We sell class sets of science apparatus to schools, and we repair or replace what they send back.
We want a solar vibrating bug robot: a small toy insect that shakes itself along a desk in sunlight.

1. Volume is 3,000 a year. Aim for 6 dollars each for parts and labour, with the first year's tooling included.
2. It runs on sunlight alone, without batteries. It starts by itself, from any position of rest, in sun of 500 W/m2 on its upper face. It stops when shaded.
3. Our worksheets are written for a nominal 2 V supply and 0.052 W taken at that voltage. Pupils must be able to touch both poles with meter probes, without tools.
4. It wanders and turns on a smooth desk. No steering is needed. At rest it must not tip over on a desk tilted 10 degrees in any direction.
5. It must read as an insect from across the room, with legs, and with feelers that visibly quiver.
6. No spinning part may be within reach of fingers or hair. Nothing that reaches upward may end in a point or a cut edge.
7. Each bug is stored standing in a compartment 70 mm long, 60 mm wide and 115 mm high. It weighs no more than 12 g.
8. It is used dry, indoors and out, in full sun at air temperatures up to 35 °C. Its upper face gets wiped with a damp cloth.
9. Pupils will bend the legs and feelers, and must be able to set them right by hand. Our workshop must be able to replace a broken one in ten minutes with hand tools.
10. It complies with RoHS.

# The design

Positions are from the middle of the body's underside, with +x to the front.

**What sun and desk allow**

1. **Force and current.** At the 12 g limit the bug weighs 0.12 N. With friction of 0.35 its feet hold 0.04 N, so the shaker must give several times that. It must also start on half of full sun.

**A body that is the solar panel**

2. **No chassis.** A moulded chassis under a panel needs a mould. At about 4,000 dollars that adds 1.33 dollars to each bug in the first year, over a fifth of the cost aim. I let the panel carry everything.

3. **Own panel.** A typical stock panel is 70 x 55 mm. Built like mine, its board weighs 70 x 55 x 1 mm x 1.85 mg/mm3 = 7.1 g and its resin about 5 g. That uses up the 12 g before motor and legs. My panel is 60 x 26 mm, at the price of laying up the cells ourselves.

**Starting on half the sun**

4. **Shaker.** A pencil-shaped motor with an open weight can catch hair. An iron-core motor cogs, and needs more current to start. I take a closed, coreless coin motor, 12 mm across and 3 mm thick, with its own adhesive.
   - Start: 20 mA x 0.8 mN m/A = 0.016 mN m at the worst angle, against an estimated drag of 0.009.
   - Shaking: 0.43 g of tungsten at 3.1 mm, less 0.12 g of coils at 1.7 mm, gives 1.1 g mm. At 5,700 rpm (597 rad/s) that is 0.39 N.
   - Its shaft is upright, so the force turns in the plane of the desk and the feet slip. It sits at x = -20, about 17 mm behind the centre of mass, so it also twists the body.

5. **Cells.** Four 0.5 V cells in series give 2 V without a converter. Each is 39 x 5 mm and gives about 60 mA in full sun, so 30 mA at 500 W/m2. The motor needs 20 mA to start and 26 mA to run at 2 V.

**Getting current out without shorting a cell**

6. **Board.** It is 1 mm FR4 with copper on the underside only, so no track can touch a cell. The cell field is 21.5 mm wide. Each side adds a 0.35 mm gap, a 1 mm slot and a 0.9 mm web, which makes 26 mm.

7. **String.** Tinned copper ribbon, 1.5 x 0.1 mm, steps from the back of one cell to the face of the next. Two end ribbons go down through the slots at x = 20. The tape under the cells is also 0.1 mm thick, so the cells lie level on tape and ribbon.

8. **Cover.** Glass would need cutting, an edge seal and more weight. Clear epoxy is poured without a mould, stands up to 1.2 mm over the cells and thins to 0.2 mm at the rim.

**Four feet from two wires**

9. **Legs.** Four separate wires mean four pieces to align. Two bent wires give four feet, and each sets a pair at equal length. The wire is 0.9 mm mild steel, zinc plated.
   - Tipping: the centre of mass is about 35 mm up. Legs straight down from bends 5 mm off the centre line would tip at atan(5/35) = 8 degrees. Spread feet, 31 mm apart in front and 23 mm at the rear, put the tipping line 13 mm out: atan(13/35) = 20 degrees.
   - Feet: bare cut ends would come up toward hands and eyes when pupils turn the bug over to probe the solder points. Each foot is therefore curled outward into an eye 3.9 mm wide, with its cut end 0.1 mm from the stem, and stands on the round of the eye.
   - Strength: the section modulus is 0.072 mm3 and the front lever 33 mm. Yield starts at 235 x 0.072 / 33 = 0.5 N at a foot. The desk's grip is about 0.03 N.

10. **Rear legs over the leads.** The motor's leads run forward along the centre line, where the rear bend must be glued. The bend slopes away from the board and crosses them with 1.1 mm of glue between. The legs can therefore go on after the motor has been soldered and tried.

**Feelers that hardly shade the cells**

11. One 0.35 mm enamelled copper wire is folded into two feelers. If its shadow lies along a whole cell, it covers 0.35 x 39 = 13.7 mm2 of 195, or 7%, and 28 mA remain at 500 W/m2. Leg wire would cover 18%. Each tip is curled into an eye, with its cut end 0.1 mm from the stem.

**Fixing that comes off again**

12. Epoxy would hold the limbs for good, and screws need eyes in the wires and holes through the panel. EVA hot melt needs no holes, and softens for a repair.

**Making, at 3,000 a year**

- Board: etched on one side, slotted, masked and routed.
- Tape: blanked on a steel-rule die from double-sided PET.
- Ribbons: cut and bent from tinned flat wire.
- Legs and feelers: bent on a wire bender. The legs are tumbled to take the burr off their cut ends.
- Resin and hot melt: set in place, without moulds.
- Bought: motor with leads, cells, epoxy, hot melt and Sn99Cu1 solder.

**Assembly**

1. Solder the cell string in a nest that sets the gaps.
2. Stick the tape to the board, then lay the string on it with its ends through the slots.
3. Solder the end ribbons underneath. This also closes the slots against the resin.
4. Pour the resin and cure it level.
5. Press the motor on. Lay the leads forward, loop them back to the pads at x = -2, solder them, and try the motor under a lamp.
6. Set the front legs, then the rear legs, in a jig with hot melt. The rear glue also grips the leads.
7. Glue the feelers' fold on the front margin.

For a repair, warm the glue and pull the wire out. A motor change also means taking off the rear legs.

**Check against the brief**

1. Volume: to be tested in a pilot batch. Cost: not costed; parts, labour and first-year tooling must be added up against the 6 dollars before release. Mould-free limbs, one-sided copper and glued joints serve it.
2. Start at 500 W/m2: to be tested. I estimate 28 to 30 mA against 20 mA, but the motor figures need a sample. No battery: met. Stopping: met once the cells are covered, as nothing stores charge. Bright open shade outdoors is to be tested.
3. Nominal 2 V: met, by four 0.5 V cells in series. 0.052 W: not shown. 2 V x 26 mA gives 0.052 W, but the 26 mA is an estimate, to be measured at 2 V on a sample motor. If it is off, another motor must be chosen. In full sun the lightly loaded cells rise above 2 V, so meters will read more. Probes: met, on open solder points under the board.
4. Wandering: to be tested. The 0.39 N far exceeds the grip, but the path is random. Tilt: met, about 20 degrees.
5. Insect look and visible quiver: to be tested, since 0.35 mm feelers are thin for a viewer across the room. If they are lost at that distance, they need thicker wire, and the shading must be worked out again.
6. Spinning part: met, inside a closed steel can. Upward ends: met, both curled shut. The feet point down, but they come up toward hands and eyes when pupils turn the bug over to probe the solder points, so they are curled shut too.
7. Size: met, 63 x 52 x 102 mm over glue bead and feelers. Mass: met, about 9 g.
8. Wiping: met for the cells, which lie under resin, but the cloth must go round the feelers or it bends them. Heat: to be tested, since hot melt may soften under a dark panel in the sun. The panel's temperature at 35 °C air must be set against the stick's softening point, and a higher-melting glue taken if they are close. Sunlight: not shown, as clear epoxy yellows in it; a UV-stabilised grade has still to be specified. The motor is not sealed, so the underside must stay dry.
9. Setting by hand: met, with soft wire. The price is that a knock of 0.5 N at a foot starts to bend a leg. Ten-minute repair: to be tested.
10. RoHS: to be tested through suppliers' declarations. The solder is lead-free.

A broken cell can't be repaired under the resin. The panel is then scrap.

design.py (build123d, millimetres) builds the pieces and their assembly, and ends with product, the parts list, where each made piece names the folder of its shop programs. Its other words: bodies: what moves as one, the first standing still; joins: how the copies of a body hold; joints: a tree, each at 0 in the pose drawn; rolls: how it runs on the floor; cables: drawn only; order: each copy with the way it comes from, and how far; show: about six seconds of the product at work; along: threaded on before the wire is fixed; limbs: a latch, tab or flap that bends as part of its piece; yearly: how many are made in a year; spec: the ratings, loads, sizes and flows of such a product; drives: what moves each axis.

FILE: design.py
"""Solar vibrating bug: an epoxy solar panel on four wire legs, shaken along by a coin motor. +x is the front."""

import math

from build123d import *


# Panel
PANEL_L = 60
PANEL_W = 26
BOARD_T = 1
STAND = 36  # floor to the underside of the board
RESIN_H = 1.5
RESIN_RIM = 0.2  # height of the resin at the edge of the board
RESIN_SHOULDER = 3.5  # width over which it rounds off
RESIN_CORNER_R = 0.2  # at the rim; the corners grow rounder toward the top

# Four cells in series; taken as n-type, with the face as plus
VOLTS, SUN_MA = 2, 60  # in full sun, estimated
CELL_COUNT = 4
CELL_L = 39
CELL_W = 5
CELL_T = 0.2
CELL_PITCH = 5.5
CELL_X = 1.5
FINGER_COUNTS = (2, 1, 2, 1)  # on each cell, from the plus side
FINGER_PITCH = 2.6
FINGER_W = 0.2
FINGER_T = 0.03
BUS_X = 20
RIBBON_W = 1.5
RIBBON_T = 0.1
RIBBON_R = 0.15  # centre-line radius of its bends
RIBBON_LAP = 4.5  # soldered length on a cell
RIBBON_TAIL = 0.5  # stands out under the board
TAPE_L = 36  # under the cells, as thick as the ribbon
TAPE_W = 21
TAPE_X = 0.5
TAPE_R = 1

# Underside of the board, its only copper side
TRACK_W = 2.5
TRACK_Y = 11.25  # copper stays 0.5 from the routed edge
SLOT_L, SLOT_W, SLOT_Y = 2.2, 1, 11.6  # for the end ribbons, outside the cells
PAD_X = -2  # flat pads for the motor's leads
PAD_L = 3  # all four pads
SOLDER_H = 1.1
SOLDER_FILL = 0.3  # how far solder sags into a ribbon's slot

# Coreless coin vibration motor 1230, bought whole; heights from the outside of its base, tab along +x; its inside is the usual one of its kind
MOTOR_X = -20
MOTOR_D = 12
MOTOR_H = 3
MOTOR_WALL = 0.25
MOTOR_EDGE_R = 0.4
MOTOR_TAPE_T = 0.1
FOAM_D, FOAM_T = 11.2, 0.3
TAB_W, TAB_END = 3, 8.5
CARRIER_T, FOIL_T = 0.15, 0.05  # flexible circuit on the base, and the metal in it
TERMINAL_L, TERMINAL_GAP = 2, 0.4
SEAL_D, SEAL_H = 2.3, 1  # drop of cured glue over the terminals
BRUSH_W, BRUSH_ROOT, BRUSH_CIRCLE_D, BRUSH_PRESS = 0.4, 2, 3.6, 0.04  # free, a leaf stands 0.2 higher, and so presses with 8 mN
SHAFT_D, SHAFT_L, SHAFT_PLAY = 0.8, 2.9, 0.03
COLLAR_D, WASHER_T, END_FLOAT = 1.5, 0.1, 0.08
MAGNET_D, MAGNET_ID, MAGNET_T, AIR_GAP = 11, 5.4, 0.8, 0.2  # four poles, magnetised along the axis
BEARING_D, BEARING_L = 1.6, 1.5
ROTOR_D, DISC_T, ROTOR_RIM = 11, 0.15, 0.2
COIL_COUNT, COIL_PITCH = 2, 120  # the weight takes the third place
COIL_ID, COIL_ARC, COIL_H, COIL_BUILD, COIL_R = 3.2, 100, 0.9, 0.8, 0.9  # 250 turns of 0.045 wire
WEIGHT_ID, WEIGHT_ARC = 4, 130
SEGMENTS, COMMUTATOR_D, COMMUTATOR_ID, SEGMENT_GAP = 6, 5, 2.2, 0.1
MOTOR_OHMS, START_MA = 42, 20  # at rest with one coil in circuit, estimated
MOTOR_MA, MOTOR_RPM = 26, 5700  # at 2 V, estimated
LEAD_D = 0.6  # 32 AWG over its sleeve; the stripped ends are drawn as thick
LEAD_Y = 0.6
LEAD_PLAY = 0.04  # in the glue and the solder
LEAD_SEAT, LEAD_TIP = 0.4, 0.5  # under the board, and past the middle of the pad
LEAD_ARCH_X = 5.5  # front of the leads' loops
LEAD_SAG = 2.5

LEG_D = 0.9
FOOT_R = 1.5  # each foot is curled outward into an eye, shut like the feelers' tips
LEG_DROP = 0.5  # the front bend lies against the board, on a film of glue
FRONT_LEAN, FRONT_SPREAD = 5, 17
FRONT_X, FRONT_R = 16, 5
REAR_LEAN, REAR_SPREAD = -12, 9
KNEE_X, KNEE_Y, KNEE_R = -14, 4.5, 1.5  # the rear legs turn down beside the motor
KNEE_DROP = 0.15  # to the corner of the centre lines; both knees lie against the board
LOOP_L, LOOP_R = 9, 3.5  # their bend goes round the motor's tab
LOOP_FALL = 16  # degrees away from the board, so that it bridges the soldered leads 1 clear
GLUE_D, GLUE_H = 12, 4.5
REAR_GLUE_X, REAR_GLUE_D = -6.7, 14  # clear of the motor's can

# Antenna: one wire, folded into two feelers
ANTENNA_D = 0.35
FOLD_X, FOLD_Z, FOLD_R = 27.5, 2.6, 3  # heights from the underside of the board
FEELER_R = 15
FEELER = [(FOLD_X, 3, FOLD_Z), (25, 6, 7.5), (19.5, 8, 33), (18, 18.5, 52.5), (17.5, 24, 59.5)]  # corners of the far feeler
FEELER_TIP = (17.5, 25.5, 64)  # where the curl begins
CURL_R, CURL_BACK, CURL_GAP = 1, 0.8, 0.1  # each tip is curled shut, with its cut end against the stem
BEAD_ROOT, BEAD_ROOT_R = (28, 0, 3.4), 2.5
BEAD_NOSE, BEAD_NOSE_R = (31, -1.2, 2), 2.1
WISP_TIP, WISP_ROOT_R, WISP_TIP_R = (26.7, 3.9, 4.4), 1.7, 0.45  # glue drawn up the far feeler

# At work
QUIVER = 3  # degrees that a feeler swings each way at most, 50 MPa in the wire
QUIVER_Z = 6.5  # the feelers are free above the bead
CREEP = 2.5  # travel over the floor in a quarter of a second

CELL_YS = [(k - (CELL_COUNT - 1) / 2) * CELL_PITCH for k in range(CELL_COUNT)]
LINK_YS = [y + CELL_PITCH / 2 for y in CELL_YS[:-1]]
FINGER_YS = [y + (k - (n - 1) / 2) * FINGER_PITCH for y, n in zip(CELL_YS, FINGER_COUNTS) for k in range(n)]
CELL_Z = BOARD_T + RIBBON_T
CELL_TOP = CELL_Z + CELL_T
UNDER_CELL = CELL_Z - RIBBON_T / 2
OVER_CELL = CELL_TOP + RIBBON_T / 2
MOTOR_BORE = MOTOR_D - 2 * MOTOR_WALL
MOTOR_ROOF = MOTOR_H - MOTOR_WALL
CARRIER_TOP = MOTOR_WALL + CARRIER_T
DISC_Z = CARRIER_TOP + MAGNET_T + AIR_GAP
COIL_Z = DISC_Z + DISC_T
COIL_D = ROTOR_D - 2 * ROTOR_RIM
BEARING_TOP = MOTOR_ROOF - WASHER_T  # weight and brushes press the rotor onto the cup's washer; all else of it stays 0.3 clear of the roof
COLLAR_TOP = BEARING_TOP - BEARING_L - END_FLOAT - WASHER_T
TERMINAL_X = TAB_END - TERMINAL_L / 2 - TERMINAL_GAP / 2
LEAD_DROP = MOTOR_TAPE_T + CARRIER_TOP + LEAD_D / 2
ON_BASE = (Align.CENTER, Align.CENTER, Align.MIN)


# Centre lines of the bent pieces: their corners, and the radius at each bend
def link_line():
    step, end = (OVER_CELL - UNDER_CELL) / 2, (CELL_PITCH - CELL_W) / 2 + RIBBON_LAP
    return [(0, -end, UNDER_CELL), (0, -step, UNDER_CELL), (0, step, OVER_CELL), (0, end, OVER_CELL)], [RIBBON_R] * 2


def end_ribbon_line(side, level):
    start = CELL_YS[-1] + CELL_W / 2 - RIBBON_LAP
    return [(0, side * start, level), (0, side * SLOT_Y, level), (0, side * SLOT_Y, -RIBBON_TAIL)], [RIBBON_R]


def plus_ribbon_line():
    return end_ribbon_line(-1, OVER_CELL)


def minus_ribbon_line():
    return end_ribbon_line(1, UNDER_CELL)


def eye(before, tip, normal, radius, d):
    """Corners of the eye that shuts a wire's end: half a turn from the tip, a short way back, and a quarter turn to the stem."""
    tip = Vector(tip)
    on = (tip - Vector(before)).normalized()
    across = Vector(normal).cross(on).normalized()
    back = -CURL_BACK - radius
    return [tuple(tip + on * u + across * v) for u, v in ((radius, 0), (radius, 2 * radius), (back, 2 * radius), (back, d / 2 + CURL_GAP))]


def foot_depth(lean, spread, drop):
    """From the bend under the board down the legs' leaning plane to where an eye begins whose round stands on the floor."""
    return (STAND - drop - LEG_D / 2) / math.cos(math.radians(lean)) - FOOT_R * (1 - math.sin(math.radians(spread)))


def front_legs_line():
    """A flat, spread U with its crown at the origin and an eye at each foot."""
    depth = foot_depth(FRONT_LEAN, FRONT_SPREAD, LEG_DROP)
    apex = FRONT_R / math.sin(math.radians(FRONT_SPREAD)) - FRONT_R
    half = (apex + depth) * math.tan(math.radians(FRONT_SPREAD))
    far = eye((0, 0, apex), (0, half, -depth), (1, 0, 0), FOOT_R, LEG_D)
    return [(x, -y, z) for x, y, z in reversed(far)] + [(0, 0, apex)] + far, [FOOT_R] * 3 + [FRONT_R] + [FOOT_R] * 3


def rear_legs_line():
    """A U that slopes away from the board, with its legs turned down at two knees; the origin is between the knees."""
    depth, lean, fall = foot_depth(REAR_LEAN, REAR_SPREAD, KNEE_DROP), math.radians(REAR_LEAN), math.radians(LOOP_FALL)
    knee = (0, KNEE_Y, 0)
    foot = (depth * math.sin(lean), KNEE_Y + depth * math.tan(math.radians(REAR_SPREAD)), -depth * math.cos(lean))
    far = [(LOOP_L * math.cos(fall), KNEE_Y, -LOOP_L * math.sin(fall)), knee, *eye(knee, foot, (math.cos(lean), 0, math.sin(lean)), FOOT_R, LEG_D)]
    return [(x, -y, z) for x, y, z in reversed(far)] + far, [FOOT_R] * 3 + [KNEE_R, LOOP_R, LOOP_R, KNEE_R] + [FOOT_R] * 3


def antenna_line():
    """The fold and both feelers, each of which ends in an eye that turns inward."""
    curl = eye(FEELER[-1], FEELER_TIP, (1, 0, 0), CURL_R, ANTENNA_D)
    far, radii = [*FEELER, *curl], [FOLD_R] + [FEELER_R] * (len(FEELER) - 1) + [CURL_R] * 3
    return [(x, -y, z) for x, y, z in reversed(far)] + far, radii[::-1] + radii


def centre_line(corners, radii):
    corners = [Vector(c) for c in corners]
    with BuildLine() as line:
        last = corners[0]
        for before, corner, after, radius in zip(corners, corners[1:], corners[2:], radii):
            come, go = (corner - before).normalized(), (after - corner).normalized()
            setback = radius * math.tan(math.radians(come.get_angle(go)) / 2)
            if last != corner - come * setback:
                Line(last, corner - come * setback)
            last = corner + go * setback
            TangentArc(corner - come * setback, last, tangent=come)
        Line(last, corners[-1])
    return line.wire()


def bent_wire(corners, radii, d):
    path = centre_line(corners, radii)
    with BuildPart() as wire:
        with BuildSketch(Plane(corners[0], z_dir=Vector(corners[1]) - Vector(corners[0]))):
            Circle(d / 2)
        sweep(path=path)
    return wire.part


def bent_ribbon(corners, radii):
    path = centre_line(corners, radii)
    with BuildPart() as ribbon:
        with BuildSketch(Plane.XZ.offset(-corners[0][1])):
            with Locations((0, corners[0][2])):
                Rectangle(RIBBON_W, RIBBON_T)
        sweep(path=path)
    return ribbon.part


def ring(outer, inner, bottom, top):
    with BuildPart() as part:
        with BuildSketch(Plane.XY.offset(bottom)):
            Circle(outer / 2)
            Circle(inner / 2, mode=Mode.SUBTRACT)
        extrude(amount=top - bottom)
    return part.part


def sector(outer, inner, arc):
    """Part of a ring, centred on +x."""
    with BuildSketch() as sketch:
        Circle(outer / 2)
        Circle(inner / 2, mode=Mode.SUBTRACT)
        reach = outer * math.tan(math.radians(arc / 2))
        Polygon((0, 0), (outer, -reach), (outer, reach), align=None, mode=Mode.INTERSECT)
    return sketch.sketch


def droplet(d, height):
    """A drop of solder or glue that hangs under z = 0."""
    with BuildPart() as part:
        with BuildSketch(Plane.XZ):
            Ellipse(d / 2, height)
            Rectangle(d, d, align=(Align.MIN, Align.MAX), mode=Mode.INTERSECT)
        revolve(axis=Axis.Z)
    return part.part


# Places, from the middle of the board's underside; those of the washers and coils, from the middle of the motor's base
CELL_PLACES = [Location((CELL_X, y, CELL_Z)) for y in CELL_YS]
FINGER_PLACES = [Location((CELL_X - CELL_L / 2, y, CELL_TOP)) for y in FINGER_YS]
LINK_PLACES = [Location((BUS_X, y, 0)) for y in LINK_YS]
BUS_PLACE = Location((BUS_X, 0, 0))
TAPE_PLACE = Location((TAPE_X, 0, BOARD_T))
SLOT_PLACES = [Location((BUS_X, side * SLOT_Y, 0), (0, 0, 90 - 90 * side)) for side in (-1, 1)]
PAD_PLACES = [Location((PAD_X, side * TRACK_Y, 0)) for side in (-1, 1)]
MOTOR_PLACE = Location((MOTOR_X, 0, -MOTOR_TAPE_T), (180, 0, 0))
WASHER_PLACES = [Location((0, 0, z)) for z in (COLLAR_TOP, BEARING_TOP)]
COIL_PLACES = [Location((0, 0, 0), (0, 0, (k - (COIL_COUNT - 1) / 2) * COIL_PITCH)) for k in range(COIL_COUNT)]
FRONT_PLACE = Location((FRONT_X, 0, -LEG_DROP), (0, -FRONT_LEAN, 0))
REAR_PLACE = Location((KNEE_X, 0, -KNEE_DROP))


# The solar panel
def make_backing_board():
    with BuildPart() as board:
        with BuildSketch():
            Rectangle(PANEL_L, PANEL_W)
            with Locations(*SLOT_PLACES):
                SlotOverall(SLOT_L, SLOT_W, mode=Mode.SUBTRACT)
        extrude(amount=BOARD_T)
    return board.part


def make_cell_tape():
    with BuildPart() as tape:
        with BuildSketch():
            RectangleRounded(TAPE_L, TAPE_W, TAPE_R)
        extrude(amount=RIBBON_T)
    return tape.part


def make_solar_cell():
    with BuildPart() as cell:
        Box(CELL_L, CELL_W, CELL_T, align=ON_BASE)
    return cell.part


def make_cell_finger():
    """A silver collector line, from the cell's rear end to the ribbon."""
    with BuildPart() as finger:
        Box(BUS_X - RIBBON_W / 2 - CELL_X + CELL_L / 2, FINGER_W, FINGER_T, align=(Align.MIN, Align.CENTER, Align.MIN))
    return finger.part


def make_link_ribbon():
    """Leads from the back of one cell to the face of the next."""
    return bent_ribbon(*link_line())


def make_plus_ribbon():
    return bent_ribbon(*plus_ribbon_line())


def make_minus_ribbon():
    return bent_ribbon(*minus_ribbon_line())


def make_ribbon_solder():
    """Joins an end ribbon to its track, and shuts the slot against the resin."""
    with BuildPart() as solder:
        with Locations((0, TRACK_Y - SLOT_Y, 0)):
            add(droplet(TRACK_W, SOLDER_H))
        with BuildSketch():
            SlotOverall(SLOT_L, SLOT_W)
        extrude(amount=SOLDER_FILL)
        with Locations((0, 0, -RIBBON_TAIL)):
            Box(RIBBON_W, RIBBON_T, RIBBON_TAIL + BOARD_T, align=ON_BASE, mode=Mode.SUBTRACT)
    return solder.part


def resin_pillow():
    """The resin's outer shape: level in the middle, rounding off to all four edges and blended over the corners."""
    with BuildPart() as pillow:
        with BuildSketch(Plane.XY.offset(BOARD_T)):
            RectangleRounded(PANEL_L, PANEL_W, RESIN_CORNER_R)
        extrude(amount=RESIN_RIM)
        for share in (0, 0.25, 0.5, 0.75, 1):
            inset, fall = RESIN_SHOULDER * share, (RESIN_H - RESIN_RIM) * (1 - share) ** 2
            with BuildSketch(Plane.XY.offset(BOARD_T + RESIN_H - fall)):
                RectangleRounded(PANEL_L - 2 * inset, PANEL_W - 2 * inset, RESIN_CORNER_R + inset)
        loft()
    return pillow.part


def make_resin_cover():
    potted = [(make_cell_tape(), [TAPE_PLACE]), (make_solar_cell(), CELL_PLACES), (make_cell_finger(), FINGER_PLACES),
              (make_link_ribbon(), LINK_PLACES), (make_plus_ribbon(), [BUS_PLACE]), (make_minus_ribbon(), [BUS_PLACE])]
    with BuildPart() as cover:
        add(resin_pillow())
        for piece, places in potted:
            with Locations(*places):
                add(piece, mode=Mode.SUBTRACT)
    return cover.part


# The motor's fixed parts
def make_motor_tape():
    with BuildPart() as tape:
        with BuildSketch():
            Circle(MOTOR_D / 2)
        extrude(amount=-MOTOR_TAPE_T)
    return tape.part


def make_motor_base():
    with BuildPart() as base:
        with BuildSketch():
            Circle(MOTOR_D / 2)
            Rectangle(TAB_END, TAB_W, align=(Align.MIN, Align.CENTER))
        extrude(amount=MOTOR_WALL)
        Cylinder(COLLAR_D / 2, COLLAR_TOP, align=ON_BASE)
        Hole(SHAFT_D / 2)
    return base.part


def make_motor_cup():
    with BuildPart() as cup:
        with BuildSketch(Plane.XY.offset(MOTOR_WALL)):
            Circle(MOTOR_D / 2)
        extrude(amount=MOTOR_H - MOTOR_WALL)
        fillet(cup.edges().sort_by(Axis.Z)[-1], MOTOR_EDGE_R)
        Cylinder(MOTOR_BORE / 2, MOTOR_ROOF, align=ON_BASE, mode=Mode.SUBTRACT)
        Cylinder(SHAFT_D / 2, SHAFT_L, align=ON_BASE, mode=Mode.SUBTRACT)  # seat for the shaft's end
        Box(TAB_END, TAB_W, CARRIER_TOP, align=(Align.MIN, Align.CENTER, Align.MIN), mode=Mode.SUBTRACT)  # notch for the brush carrier
    return cup.part


def make_motor_foam():
    with BuildPart() as foam:
        with BuildSketch(Plane.XY.offset(MOTOR_H)):
            Circle(FOAM_D / 2)
        extrude(amount=FOAM_T)
    return foam.part


def make_motor_magnet():
    """A flat ring; base and cup close its field through the coils."""
    return ring(MAGNET_D, MAGNET_ID, CARRIER_TOP, CARRIER_TOP + MAGNET_T)


def make_motor_shaft():
    with BuildPart() as shaft:
        Cylinder(SHAFT_D / 2, SHAFT_L, align=ON_BASE)
    return shaft.part


def make_motor_washer():
    """A thrust washer; one lies at each end of the rotor's bearing."""
    return ring(COLLAR_D, SHAFT_D, 0, WASHER_T)


def make_plus_brush():
    """From a terminal on the tab, buried in the carrier under the magnet, to a leaf that presses on the commutator.
    The two brushes touch a quarter turn apart."""
    touch = BRUSH_CIRCLE_D / 2 * math.sin(math.radians(45))
    buried, top = CARRIER_TOP - FOIL_T, DISC_Z - FOIL_T + BRUSH_PRESS
    upper = [(TERMINAL_X, buried), (BRUSH_ROOT, buried), (BRUSH_W / 2 - touch, top), (-BRUSH_W / 2 - touch, top)]
    with BuildPart() as brush:
        with BuildSketch(Plane.XZ.offset(-touch)):
            Polygon(*upper, *[(x, z - FOIL_T) for x, z in reversed(upper)], align=None)
        extrude(amount=BRUSH_W / 2, both=True)
        with Locations((TERMINAL_X, TERMINAL_GAP / 2, CARRIER_TOP)):
            Box(TERMINAL_L, touch + (BRUSH_W - TERMINAL_GAP) / 2, 2 * FOIL_T, align=(Align.CENTER, Align.MIN, Align.MAX))
    return brush.part


def make_minus_brush():
    with BuildPart() as brush:
        add(make_plus_brush())
        mirror(about=Plane.XZ, mode=Mode.REPLACE)
    return brush.part


def make_brush_carrier():
    """The flexible circuit that covers the base and runs out onto its tab."""
    brushes = [make_plus_brush(), make_minus_brush()]
    with BuildPart() as carrier:
        with BuildSketch(Plane.XY.offset(MOTOR_WALL)):
            Circle(MAGNET_D / 2)
            Rectangle(TAB_END, TAB_W, align=(Align.MIN, Align.CENTER))
            Circle(COLLAR_D / 2, mode=Mode.SUBTRACT)
        extrude(amount=CARRIER_T)
        add(brushes, mode=Mode.SUBTRACT)
    return carrier.part


def lead_ways():
    """The room of both leads, from their terminals forward along the board."""
    with BuildPart() as ways:
        with BuildSketch(Plane.YZ.offset(MOTOR_X + TERMINAL_X)):
            with Locations((-LEAD_Y, -LEAD_DROP), (LEAD_Y, -LEAD_DROP)):
                Circle((LEAD_D + LEAD_PLAY) / 2)
        extrude(amount=REAR_GLUE_D)
    return ways.part


def seal_drop():
    with BuildPart() as drop:
        with Locations((MOTOR_X + TERMINAL_X, 0, -MOTOR_TAPE_T - CARRIER_TOP)):
            add(droplet(SEAL_D, SEAL_H))
    return drop.part


def make_terminal_seal():
    """Covers the leads' joints on the tab; drawn from the middle of the board's underside."""
    with BuildPart() as seal:
        add(seal_drop())
        add(lead_ways(), mode=Mode.SUBTRACT)
    return seal.part


# The motor's rotor, which has no iron and so doesn't cog
def make_rotor_bearing():
    return ring(BEARING_D, SHAFT_D + SHAFT_PLAY, BEARING_TOP - BEARING_L, BEARING_TOP)


def make_commutator_holder():
    """The printed disc that carries the coils on one face and the commutator on the other."""
    return ring(ROTOR_D, BEARING_D, DISC_Z, COIL_Z)


def make_commutator():
    """Flat segments; the disc's tracks link opposite ones, and lead to the coils' two free ends and their common one."""
    with BuildPart() as commutator:
        with BuildSketch(Plane.XY.offset(DISC_Z)):
            Circle(COMMUTATOR_D / 2)
            Circle(COMMUTATOR_ID / 2, mode=Mode.SUBTRACT)
            with PolarLocations(0, SEGMENTS):
                Rectangle(COMMUTATOR_D, SEGMENT_GAP, align=(Align.MIN, Align.CENTER), mode=Mode.SUBTRACT)
        extrude(amount=-FOIL_T)
    return commutator.part


def coil_outline():
    with BuildSketch() as outline:
        add(sector(COIL_D, COIL_ID, COIL_ARC))
        fillet(outline.vertices(), COIL_R)
    return outline.sketch


def make_rotor_coil():
    """A flat, self-bonded air-core coil that spans one pole."""
    outline = coil_outline()
    with BuildPart() as coil:
        with BuildSketch(Plane.XY.offset(COIL_Z)):
            add(outline)
            offset(outline, amount=-COIL_BUILD, mode=Mode.SUBTRACT)
        extrude(amount=COIL_H)
    return coil.part


def make_rotor_weight():
    """The off-centre weight, opposite the coils."""
    with BuildPart() as weight:
        with BuildSketch(Plane.XY.offset(COIL_Z)):
            add(sector(COIL_D, WEIGHT_ID, WEIGHT_ARC), rotation=180)
        extrude(amount=COIL_H)
    return weight.part


def make_rotor_moulding():
    """Moulded onto the disc round bearing, coils and weight."""
    outline, weight = coil_outline(), make_rotor_weight()
    with BuildPart() as moulding:
        with BuildSketch(Plane.XY.offset(COIL_Z)):
            Circle(ROTOR_D / 2)
            Circle(BEARING_D / 2, mode=Mode.SUBTRACT)
            with Locations(*COIL_PLACES):
                add(outline, mode=Mode.SUBTRACT)
        extrude(amount=COIL_H)
        add(weight, mode=Mode.SUBTRACT)
    return moulding.part


def make_lead_solder():
    """Covers a lead's stripped end on its pad."""
    with BuildPart() as solder:
        add(droplet(TRACK_W, SOLDER_H))
        with BuildSketch(Plane.YZ.offset(-LEAD_TIP)):
            with Locations((0, -LEAD_SEAT)):
                Circle((LEAD_D + LEAD_PLAY) / 2)
        extrude(amount=TRACK_W, mode=Mode.SUBTRACT)
    return solder.part


# Legs and antenna
def make_front_legs():
    return bent_wire(*front_legs_line(), LEG_D)


def make_rear_legs():
    return bent_wire(*rear_legs_line(), LEG_D)


def make_antenna():
    return bent_wire(*antenna_line(), ANTENNA_D)


def make_front_glue():
    with BuildPart() as glue:
        with Locations((FRONT_X, 0, 0)):
            add(droplet(GLUE_D, GLUE_H))
        add(FRONT_PLACE * make_front_legs(), mode=Mode.SUBTRACT)
    return glue.part


def make_rear_glue():
    """Holds the rear legs, fills the gap between their bend and the motor's leads, and grips the leads."""
    with BuildPart() as glue:
        with Locations((REAR_GLUE_X, 0, 0)):
            add(droplet(REAR_GLUE_D, GLUE_H))
        with Locations((MOTOR_X, 0, 0)):
            Box(TAB_END, TAB_W, MOTOR_TAPE_T + CARRIER_TOP, align=(Align.MIN, Align.CENTER, Align.MAX), mode=Mode.SUBTRACT)
        for held in (seal_drop(), lead_ways(), REAR_PLACE * make_rear_legs()):
            add(held, mode=Mode.SUBTRACT)
    return glue.part


def make_antenna_glue():
    """A bead over the antenna's fold that sags across the front edge."""
    root, run, wisp = Vector(BEAD_ROOT), Vector(BEAD_NOSE) - Vector(BEAD_ROOT), Vector(WISP_TIP) - Vector(BEAD_ROOT)
    taper = math.degrees(math.asin((BEAD_ROOT_R - BEAD_NOSE_R) / run.length))
    with BuildPart() as glue:
        with BuildSketch(Plane(root, x_dir=run, z_dir=run.cross(wisp))):
            with BuildLine():
                back = CenterArc((0, 0), BEAD_ROOT_R, 180, 90 + taper)
                nose = CenterArc((run.length, 0), BEAD_NOSE_R, taper - 90, 90 - taper)
                Line(back @ 1, nose @ 0)
                Line(nose @ 1, back @ 0)
            make_face()
        revolve(axis=Axis(root, run))
        with Locations(Plane(root, z_dir=wisp)):
            Cone(WISP_ROOT_R, WISP_TIP_R, wisp.length, align=ON_BASE)
        add([make_backing_board(), resin_pillow(), make_antenna()], mode=Mode.SUBTRACT)
    return glue.part


def lead(side, finish):
    """From a terminal on the motor's tab, forward along the board, and round in a loop to its pad."""
    way = [((MOTOR_X + TERMINAL_X, LEAD_Y, LEAD_DROP), (1, 0, 0)),
           ((REAR_GLUE_X + REAR_GLUE_D / 2, LEAD_Y, LEAD_DROP), (1, 0, 0)),
           ((LEAD_ARCH_X, (LEAD_Y + TRACK_Y) / 2, LEAD_SAG), (0, 1, 0)),
           ((PAD_X + TRACK_W / 2, TRACK_Y, LEAD_SEAT), (-1, 0, 0)),
           ((PAD_X - LEAD_TIP, TRACK_Y, LEAD_SEAT), (-1, 0, 0))]
    return {"d": LEAD_D, "finish": finish, "through": [["body", [x, side * y, STAND - sag], [u, side * v, w]] for (x, y, sag), (u, v, w) in way]}


def feeler(name, side):
    """The wire beyond the glue bead, which the shaking swings to and fro."""
    run = Vector(FEELER[1]) - Vector(FEELER[0])
    root = Vector(FEELER[0]) + run * (QUIVER_Z - FOLD_Z) / run.Z
    box = [[0, min(0, side * PANEL_L), root.Z], [PANEL_L, max(0, side * PANEL_L), 2 * FEELER_TIP[2]]]
    return {"name": name, "of": "Antenna-1", "box": box, "at": [root.X, side * root.Y, STAND + root.Z], "axis": [0, 1, 0], "range": [-QUIVER, QUIVER]}


if __name__ == "__main__":
    panel = Location((0, 0, STAND))
    motor = panel * MOTOR_PLACE
    cell, finger, link, coil = make_solar_cell(), make_cell_finger(), make_link_ribbon(), make_rotor_coil()
    washer, ribbon_solder, lead_solder = make_motor_washer(), make_ribbon_solder(), make_lead_solder()
    assembly = Compound(children=[
        panel * make_backing_board(),  # Backing board-1
        panel * TAPE_PLACE * make_cell_tape(),  # Cell tape-1
        *[panel * place * cell for place in CELL_PLACES],  # Solar cell
        *[panel * place * finger for place in FINGER_PLACES],  # Cell finger
        *[panel * place * link for place in LINK_PLACES],  # Link ribbon
        panel * BUS_PLACE * make_plus_ribbon(),  # Plus ribbon-1
        panel * BUS_PLACE * make_minus_ribbon(),  # Minus ribbon-1
        *[panel * place * ribbon_solder for place in SLOT_PLACES],  # Ribbon solder
        panel * make_resin_cover(),  # Resin cover-1
        motor * make_motor_tape(),  # Motor tape-1
        motor * make_motor_base(),  # Motor base-1
        motor * make_motor_cup(),  # Motor cup-1
        motor * make_motor_foam(),  # Motor foam-1
        motor * make_motor_magnet(),  # Motor magnet-1
        motor * make_motor_shaft(),  # Motor shaft-1
        *[motor * place * washer for place in WASHER_PLACES],  # Motor washer
        motor * make_brush_carrier(),  # Brush carrier-1
        motor * make_plus_brush(),  # Plus brush-1
        motor * make_minus_brush(),  # Minus brush-1
        panel * make_terminal_seal(),  # Terminal seal-1
        motor * make_rotor_bearing(),  # Rotor bearing-1
        *[motor * place * coil for place in COIL_PLACES],  # Rotor coil
        motor * make_rotor_weight(),  # Rotor weight-1
        motor * make_commutator_holder(),  # Commutator holder-1
        motor * make_commutator(),  # Commutator-1
        motor * make_rotor_moulding(),  # Rotor moulding-1
        *[panel * place * lead_solder for place in PAD_PLACES],  # Lead solder
        panel * FRONT_PLACE * make_front_legs(),  # Front legs-1
        panel * REAR_PLACE * make_rear_legs(),  # Rear legs-1
        panel * make_front_glue(),  # Front glue-1
        panel * make_rear_glue(),  # Rear glue-1
        panel * make_antenna(),  # Antenna-1
        panel * make_antenna_glue(),  # Antenna glue-1
    ])

MOTOR = f"coreless coin vibration motor 1230, 12 x 3, 0.8 to 3 V, {MOTOR_OHMS} ohms, starts on {START_MA} mA, {MOTOR_MA} mA and {MOTOR_RPM} rpm at {VOLTS} V, self-adhesive, with two leads"
CELL = "silicon solar cell 39 x 5, 0.5 V 60 mA"
HOT_MELT = {"bought": "hot-melt glue, EVA resin in a 7 mm stick", "material": "EVA", "finish": "frosted clear"}
SOLDER = {"bought": "solder Sn99Cu1, flux cored", "material": "tin", "finish": "tinned"}
STATOR_COPIES = [*(f"{name}-1" for name in ("Motor tape", "Motor base", "Motor cup", "Motor foam", "Motor magnet", "Motor shaft", "Motor washer", "Brush carrier", "Plus brush", "Minus brush", "Terminal seal")), "Motor washer-2"]
ROTOR_COPIES = ["Rotor bearing-1", "Rotor weight-1", "Commutator holder-1", "Commutator-1", "Rotor moulding-1", *(f"Rotor coil-{k + 1}" for k in range(COIL_COUNT))]
RIBBON_COPIES = ["Plus ribbon-1", *(f"Link ribbon-{k}" for k in range(1, CELL_COUNT)), "Minus ribbon-1"]
CELL_COPIES = [[f"Solar cell-{k + 1}", *(f"Cell finger-{sum(FINGER_COUNTS[:k]) + i + 1}" for i in range(n))] for k, n in enumerate(FINGER_COUNTS)]
ABOVE = {"from": [0, 0, 1], "travel": 10}
BELOW = {"from": [0, 0, -1], "travel": 10}
POURED = {"in_place": "poured"}  # resin is poured; hot melt is squeezed from a gun

product = {
    "name": "Solar vibrating bug",
    "yearly": 3000,
    "pieces": {
        "Backing board": {"folder": "backing_board", "material": "FR4", "finish": "#08090a plastic"},
        "Cell tape": {"folder": "cell_tape", "material": "PET", "finish": "black plastic"},  # double-sided tape, film and adhesive as one
        "Link ribbon": {"folder": "link_ribbon", "material": "copper", "finish": "tinned"},
        "Plus ribbon": {"folder": "plus_ribbon", "material": "copper", "finish": "tinned"},
        "Minus ribbon": {"folder": "minus_ribbon", "material": "copper", "finish": "tinned"},
        "Front legs": {"folder": "front_legs", "material": "mild steel S235", "finish": "zinc steel"},
        "Rear legs": {"folder": "rear_legs", "material": "mild steel S235", "finish": "zinc steel"},
        "Antenna": {"folder": "antenna", "material": "copper", "finish": "#8a2430 paint"},
        "Solar cell": {"bought": CELL, "material": "silicon", "finish": "#0c0c20 plastic", "grams": 0.09},
        "Cell finger": {"bought": CELL, "material": "silver", "finish": "#8a8ea4 paint", "grams": 0.002},
        # Resin, solder and hot melt are bought as stock, and drawn in the shapes in which they set.
        "Resin cover": {"bought": "clear two-part epoxy potting resin", "material": "epoxy resin", "finish": "clear", "grams": 2.1},
        "Ribbon solder": {**SOLDER, "grams": 0.04},
        "Lead solder": {**SOLDER, "grams": 0.03},
        "Front glue": {**HOT_MELT, "grams": 0.31},
        "Rear glue": {**HOT_MELT, "grams": 0.41},
        "Antenna glue": {**HOT_MELT, "grams": 0.09},
        "Motor tape": {"bought": MOTOR, "material": "acrylic adhesive tape", "finish": "white plastic", "grams": 0.01},
        "Motor base": {"bought": MOTOR, "material": "steel DC01, nickel plated", "finish": "nickel", "grams": 0.24},
        "Motor cup": {"bought": MOTOR, "material": "steel DC01, nickel plated", "finish": "nickel", "grams": 0.39},
        "Motor foam": {"bought": MOTOR, "material": "foam", "finish": "#2c292e rubber", "grams": 0.005},
        "Motor magnet": {"bought": MOTOR, "material": "sintered NdFeB", "finish": "nickel", "grams": 0.43},
        "Motor shaft": {"bought": MOTOR, "material": "stainless steel 420", "finish": "steel", "grams": 0.01},
        "Motor washer": {"bought": MOTOR, "material": "PTFE", "finish": "white plastic", "grams": 0.001},
        "Brush carrier": {"bought": MOTOR, "material": "polyimide", "finish": "#b8a050 plastic", "grams": 0.02},
        "Plus brush": {"bought": MOTOR, "material": "phosphor bronze", "finish": "brass", "grams": 0.004},
        "Minus brush": {"bought": MOTOR, "material": "phosphor bronze", "finish": "brass", "grams": 0.004},
        "Terminal seal": {"bought": MOTOR, "material": "UV-cured acrylic resin", "finish": "#a89048 plastic", "grams": 0.003},
        "Rotor bearing": {"bought": MOTOR, "material": "sintered bronze", "finish": "bronze", "grams": 0.015},
        "Rotor coil": {"bought": MOTOR, "material": "copper", "finish": "copper", "grams": 0.06},
        "Rotor weight": {"bought": MOTOR, "material": "tungsten alloy", "finish": "grey paint", "grams": 0.43},
        "Commutator holder": {"bought": MOTOR, "material": "FR4", "finish": "green plastic", "grams": 0.026},
        "Commutator": {"bought": MOTOR, "material": "copper", "finish": "gold", "grams": 0.007},
        "Rotor moulding": {"bought": MOTOR, "material": "PBT-GF30", "finish": "white plastic", "grams": 0.03},
    },
    "bodies": {"body": ["Backing board-1"], "rotor": ROTOR_COPIES},
    "joins": [
        ["Cell tape-1", "Backing board-1", "glue"],
        *[[copies[0], "Cell tape-1", "glue"] for copies in CELL_COPIES],
        *[[ribbon, copies[0], "solder"] for k, copies in enumerate(CELL_COPIES) for ribbon in RIBBON_COPIES[k:k + 2]],  # soft solder, lapped
        ["Ribbon solder-1", "Plus ribbon-1", "solder"],
        ["Ribbon solder-2", "Minus ribbon-1", "solder"],
        *[[f"{name}-{k}", "Backing board-1", "solder"] for name in ("Ribbon solder", "Lead solder") for k in (1, 2)],
        ["Resin cover-1", "Backing board-1", "glue"],
        ["Motor tape-1", "Backing board-1", "glue"],
        ["Front glue-1", "Backing board-1", "glue"],
        ["Front legs-1", "Front glue-1", "glue"],
        ["Rear glue-1", "Backing board-1", "glue"],
        ["Rear legs-1", "Rear glue-1", "glue"],
        ["Antenna glue-1", "Resin cover-1", "glue"],
        ["Antenna-1", "Antenna glue-1", "glue"],
    ],
    "joints": [{"name": "rotor", "type": "hinge", "on": "body", "moves": "rotor", "at": [MOTOR_X, 0, STAND - MOTOR_TAPE_T - COIL_Z], "axis": [0, 0, 1]}],
    # One coil (42 ohms, 0.8 to 1.1 mN m an ampere) or both (84 ohms, 2 mN m an ampere) are in circuit; brushes and washer drag 0.009 mN m at rest.
    # At the worst angle 20 mA, a third of full sun, gives 0.016 mN m, and it starts. In full sun the stalled motor gives 0.05 mN m on average.
    "drives": [{"joint": "rotor", "by": ["Motor magnet-1", "Rotor coil-1"], "rated": 0.000029, "peak": 0.00005, "speed": MOTOR_RPM * 6}],
    # One rail: the four cells in series, 2 V (2.4 V open), 60 mA in full sun and 42 mA with the sun 45 degrees high, through the end ribbons to the board's two tracks.
    # One load: the motor, 26 mA running and 48 mA stalled at 2 V, with no driver; the red lead comes from the plus pad, the blue lead goes to the minus pad.
    # There is no switch, brake, encoder or store: shade stops it. The cells give under 70 mA into a short, so there is no fuse.
    "cables": [lead(-1, "red plastic"), lead(1, "blue plastic")],
    "order": [
        # The string is soldered aside in a nest that sets the cells' gaps, where both its faces can be reached.
        {"group": "string", "steps": [
            {"put": ["Minus ribbon-1"]},
            *[{"put": put, **ABOVE} for copies, ribbon in zip(CELL_COPIES[::-1], RIBBON_COPIES[-2::-1]) for put in (copies, [ribbon])],
        ]},
        {"put": ["Backing board-1"]},
        {"put": ["Cell tape-1"], **ABOVE},
        {"put": ["@string"], **ABOVE},
        {"put": ["Ribbon solder-1", "Ribbon solder-2"], **BELOW},  # melted on with an iron
        {"put": ["Resin cover-1"], **POURED},
        {"put": STATOR_COPIES + ROTOR_COPIES, **BELOW},
        {"put": ["Lead solder-1", "Lead solder-2"], **BELOW},  # the leads are laid along the board; melted on with an iron
        {"put": ["Front legs-1"], **BELOW},  # legs and antenna are held in a jig until their glue sets
        {"put": ["Front glue-1"], **POURED},
        {"put": ["Rear legs-1"], **BELOW},  # the knees meet the board while the bend is still 1 short of the leads
        {"put": ["Rear glue-1"], **POURED},
        {"put": ["Antenna-1"], **ABOVE},
        {"put": ["Antenna glue-1"], **POURED},
    ],
    # It has no wheels and doesn't roll: the weight's 0.4 N overcomes the feet's grip of 0.03 N, and they slip at every turn
    "rolls": {"along": [1, 0, 0], "wheels": []},
    # The feelers are no springs or hinges: they bend a little along their whole length as the body shakes
    "limbs": [feeler("near feeler", -1), feeler("far feeler", 1)],
    "show": [{"move": {"rotor": 360 * k, "roll": CREEP * k, "near feeler": QUIVER * (-1) ** k, "far feeler": -QUIVER * (-1) ** k}, "seconds": 0.25, "steady": True} for k in range(1, 25)],
    "spec": {"grams": 9, "volts": VOLTS, "watts": VOLTS * MOTOR_MA / 1000},
}
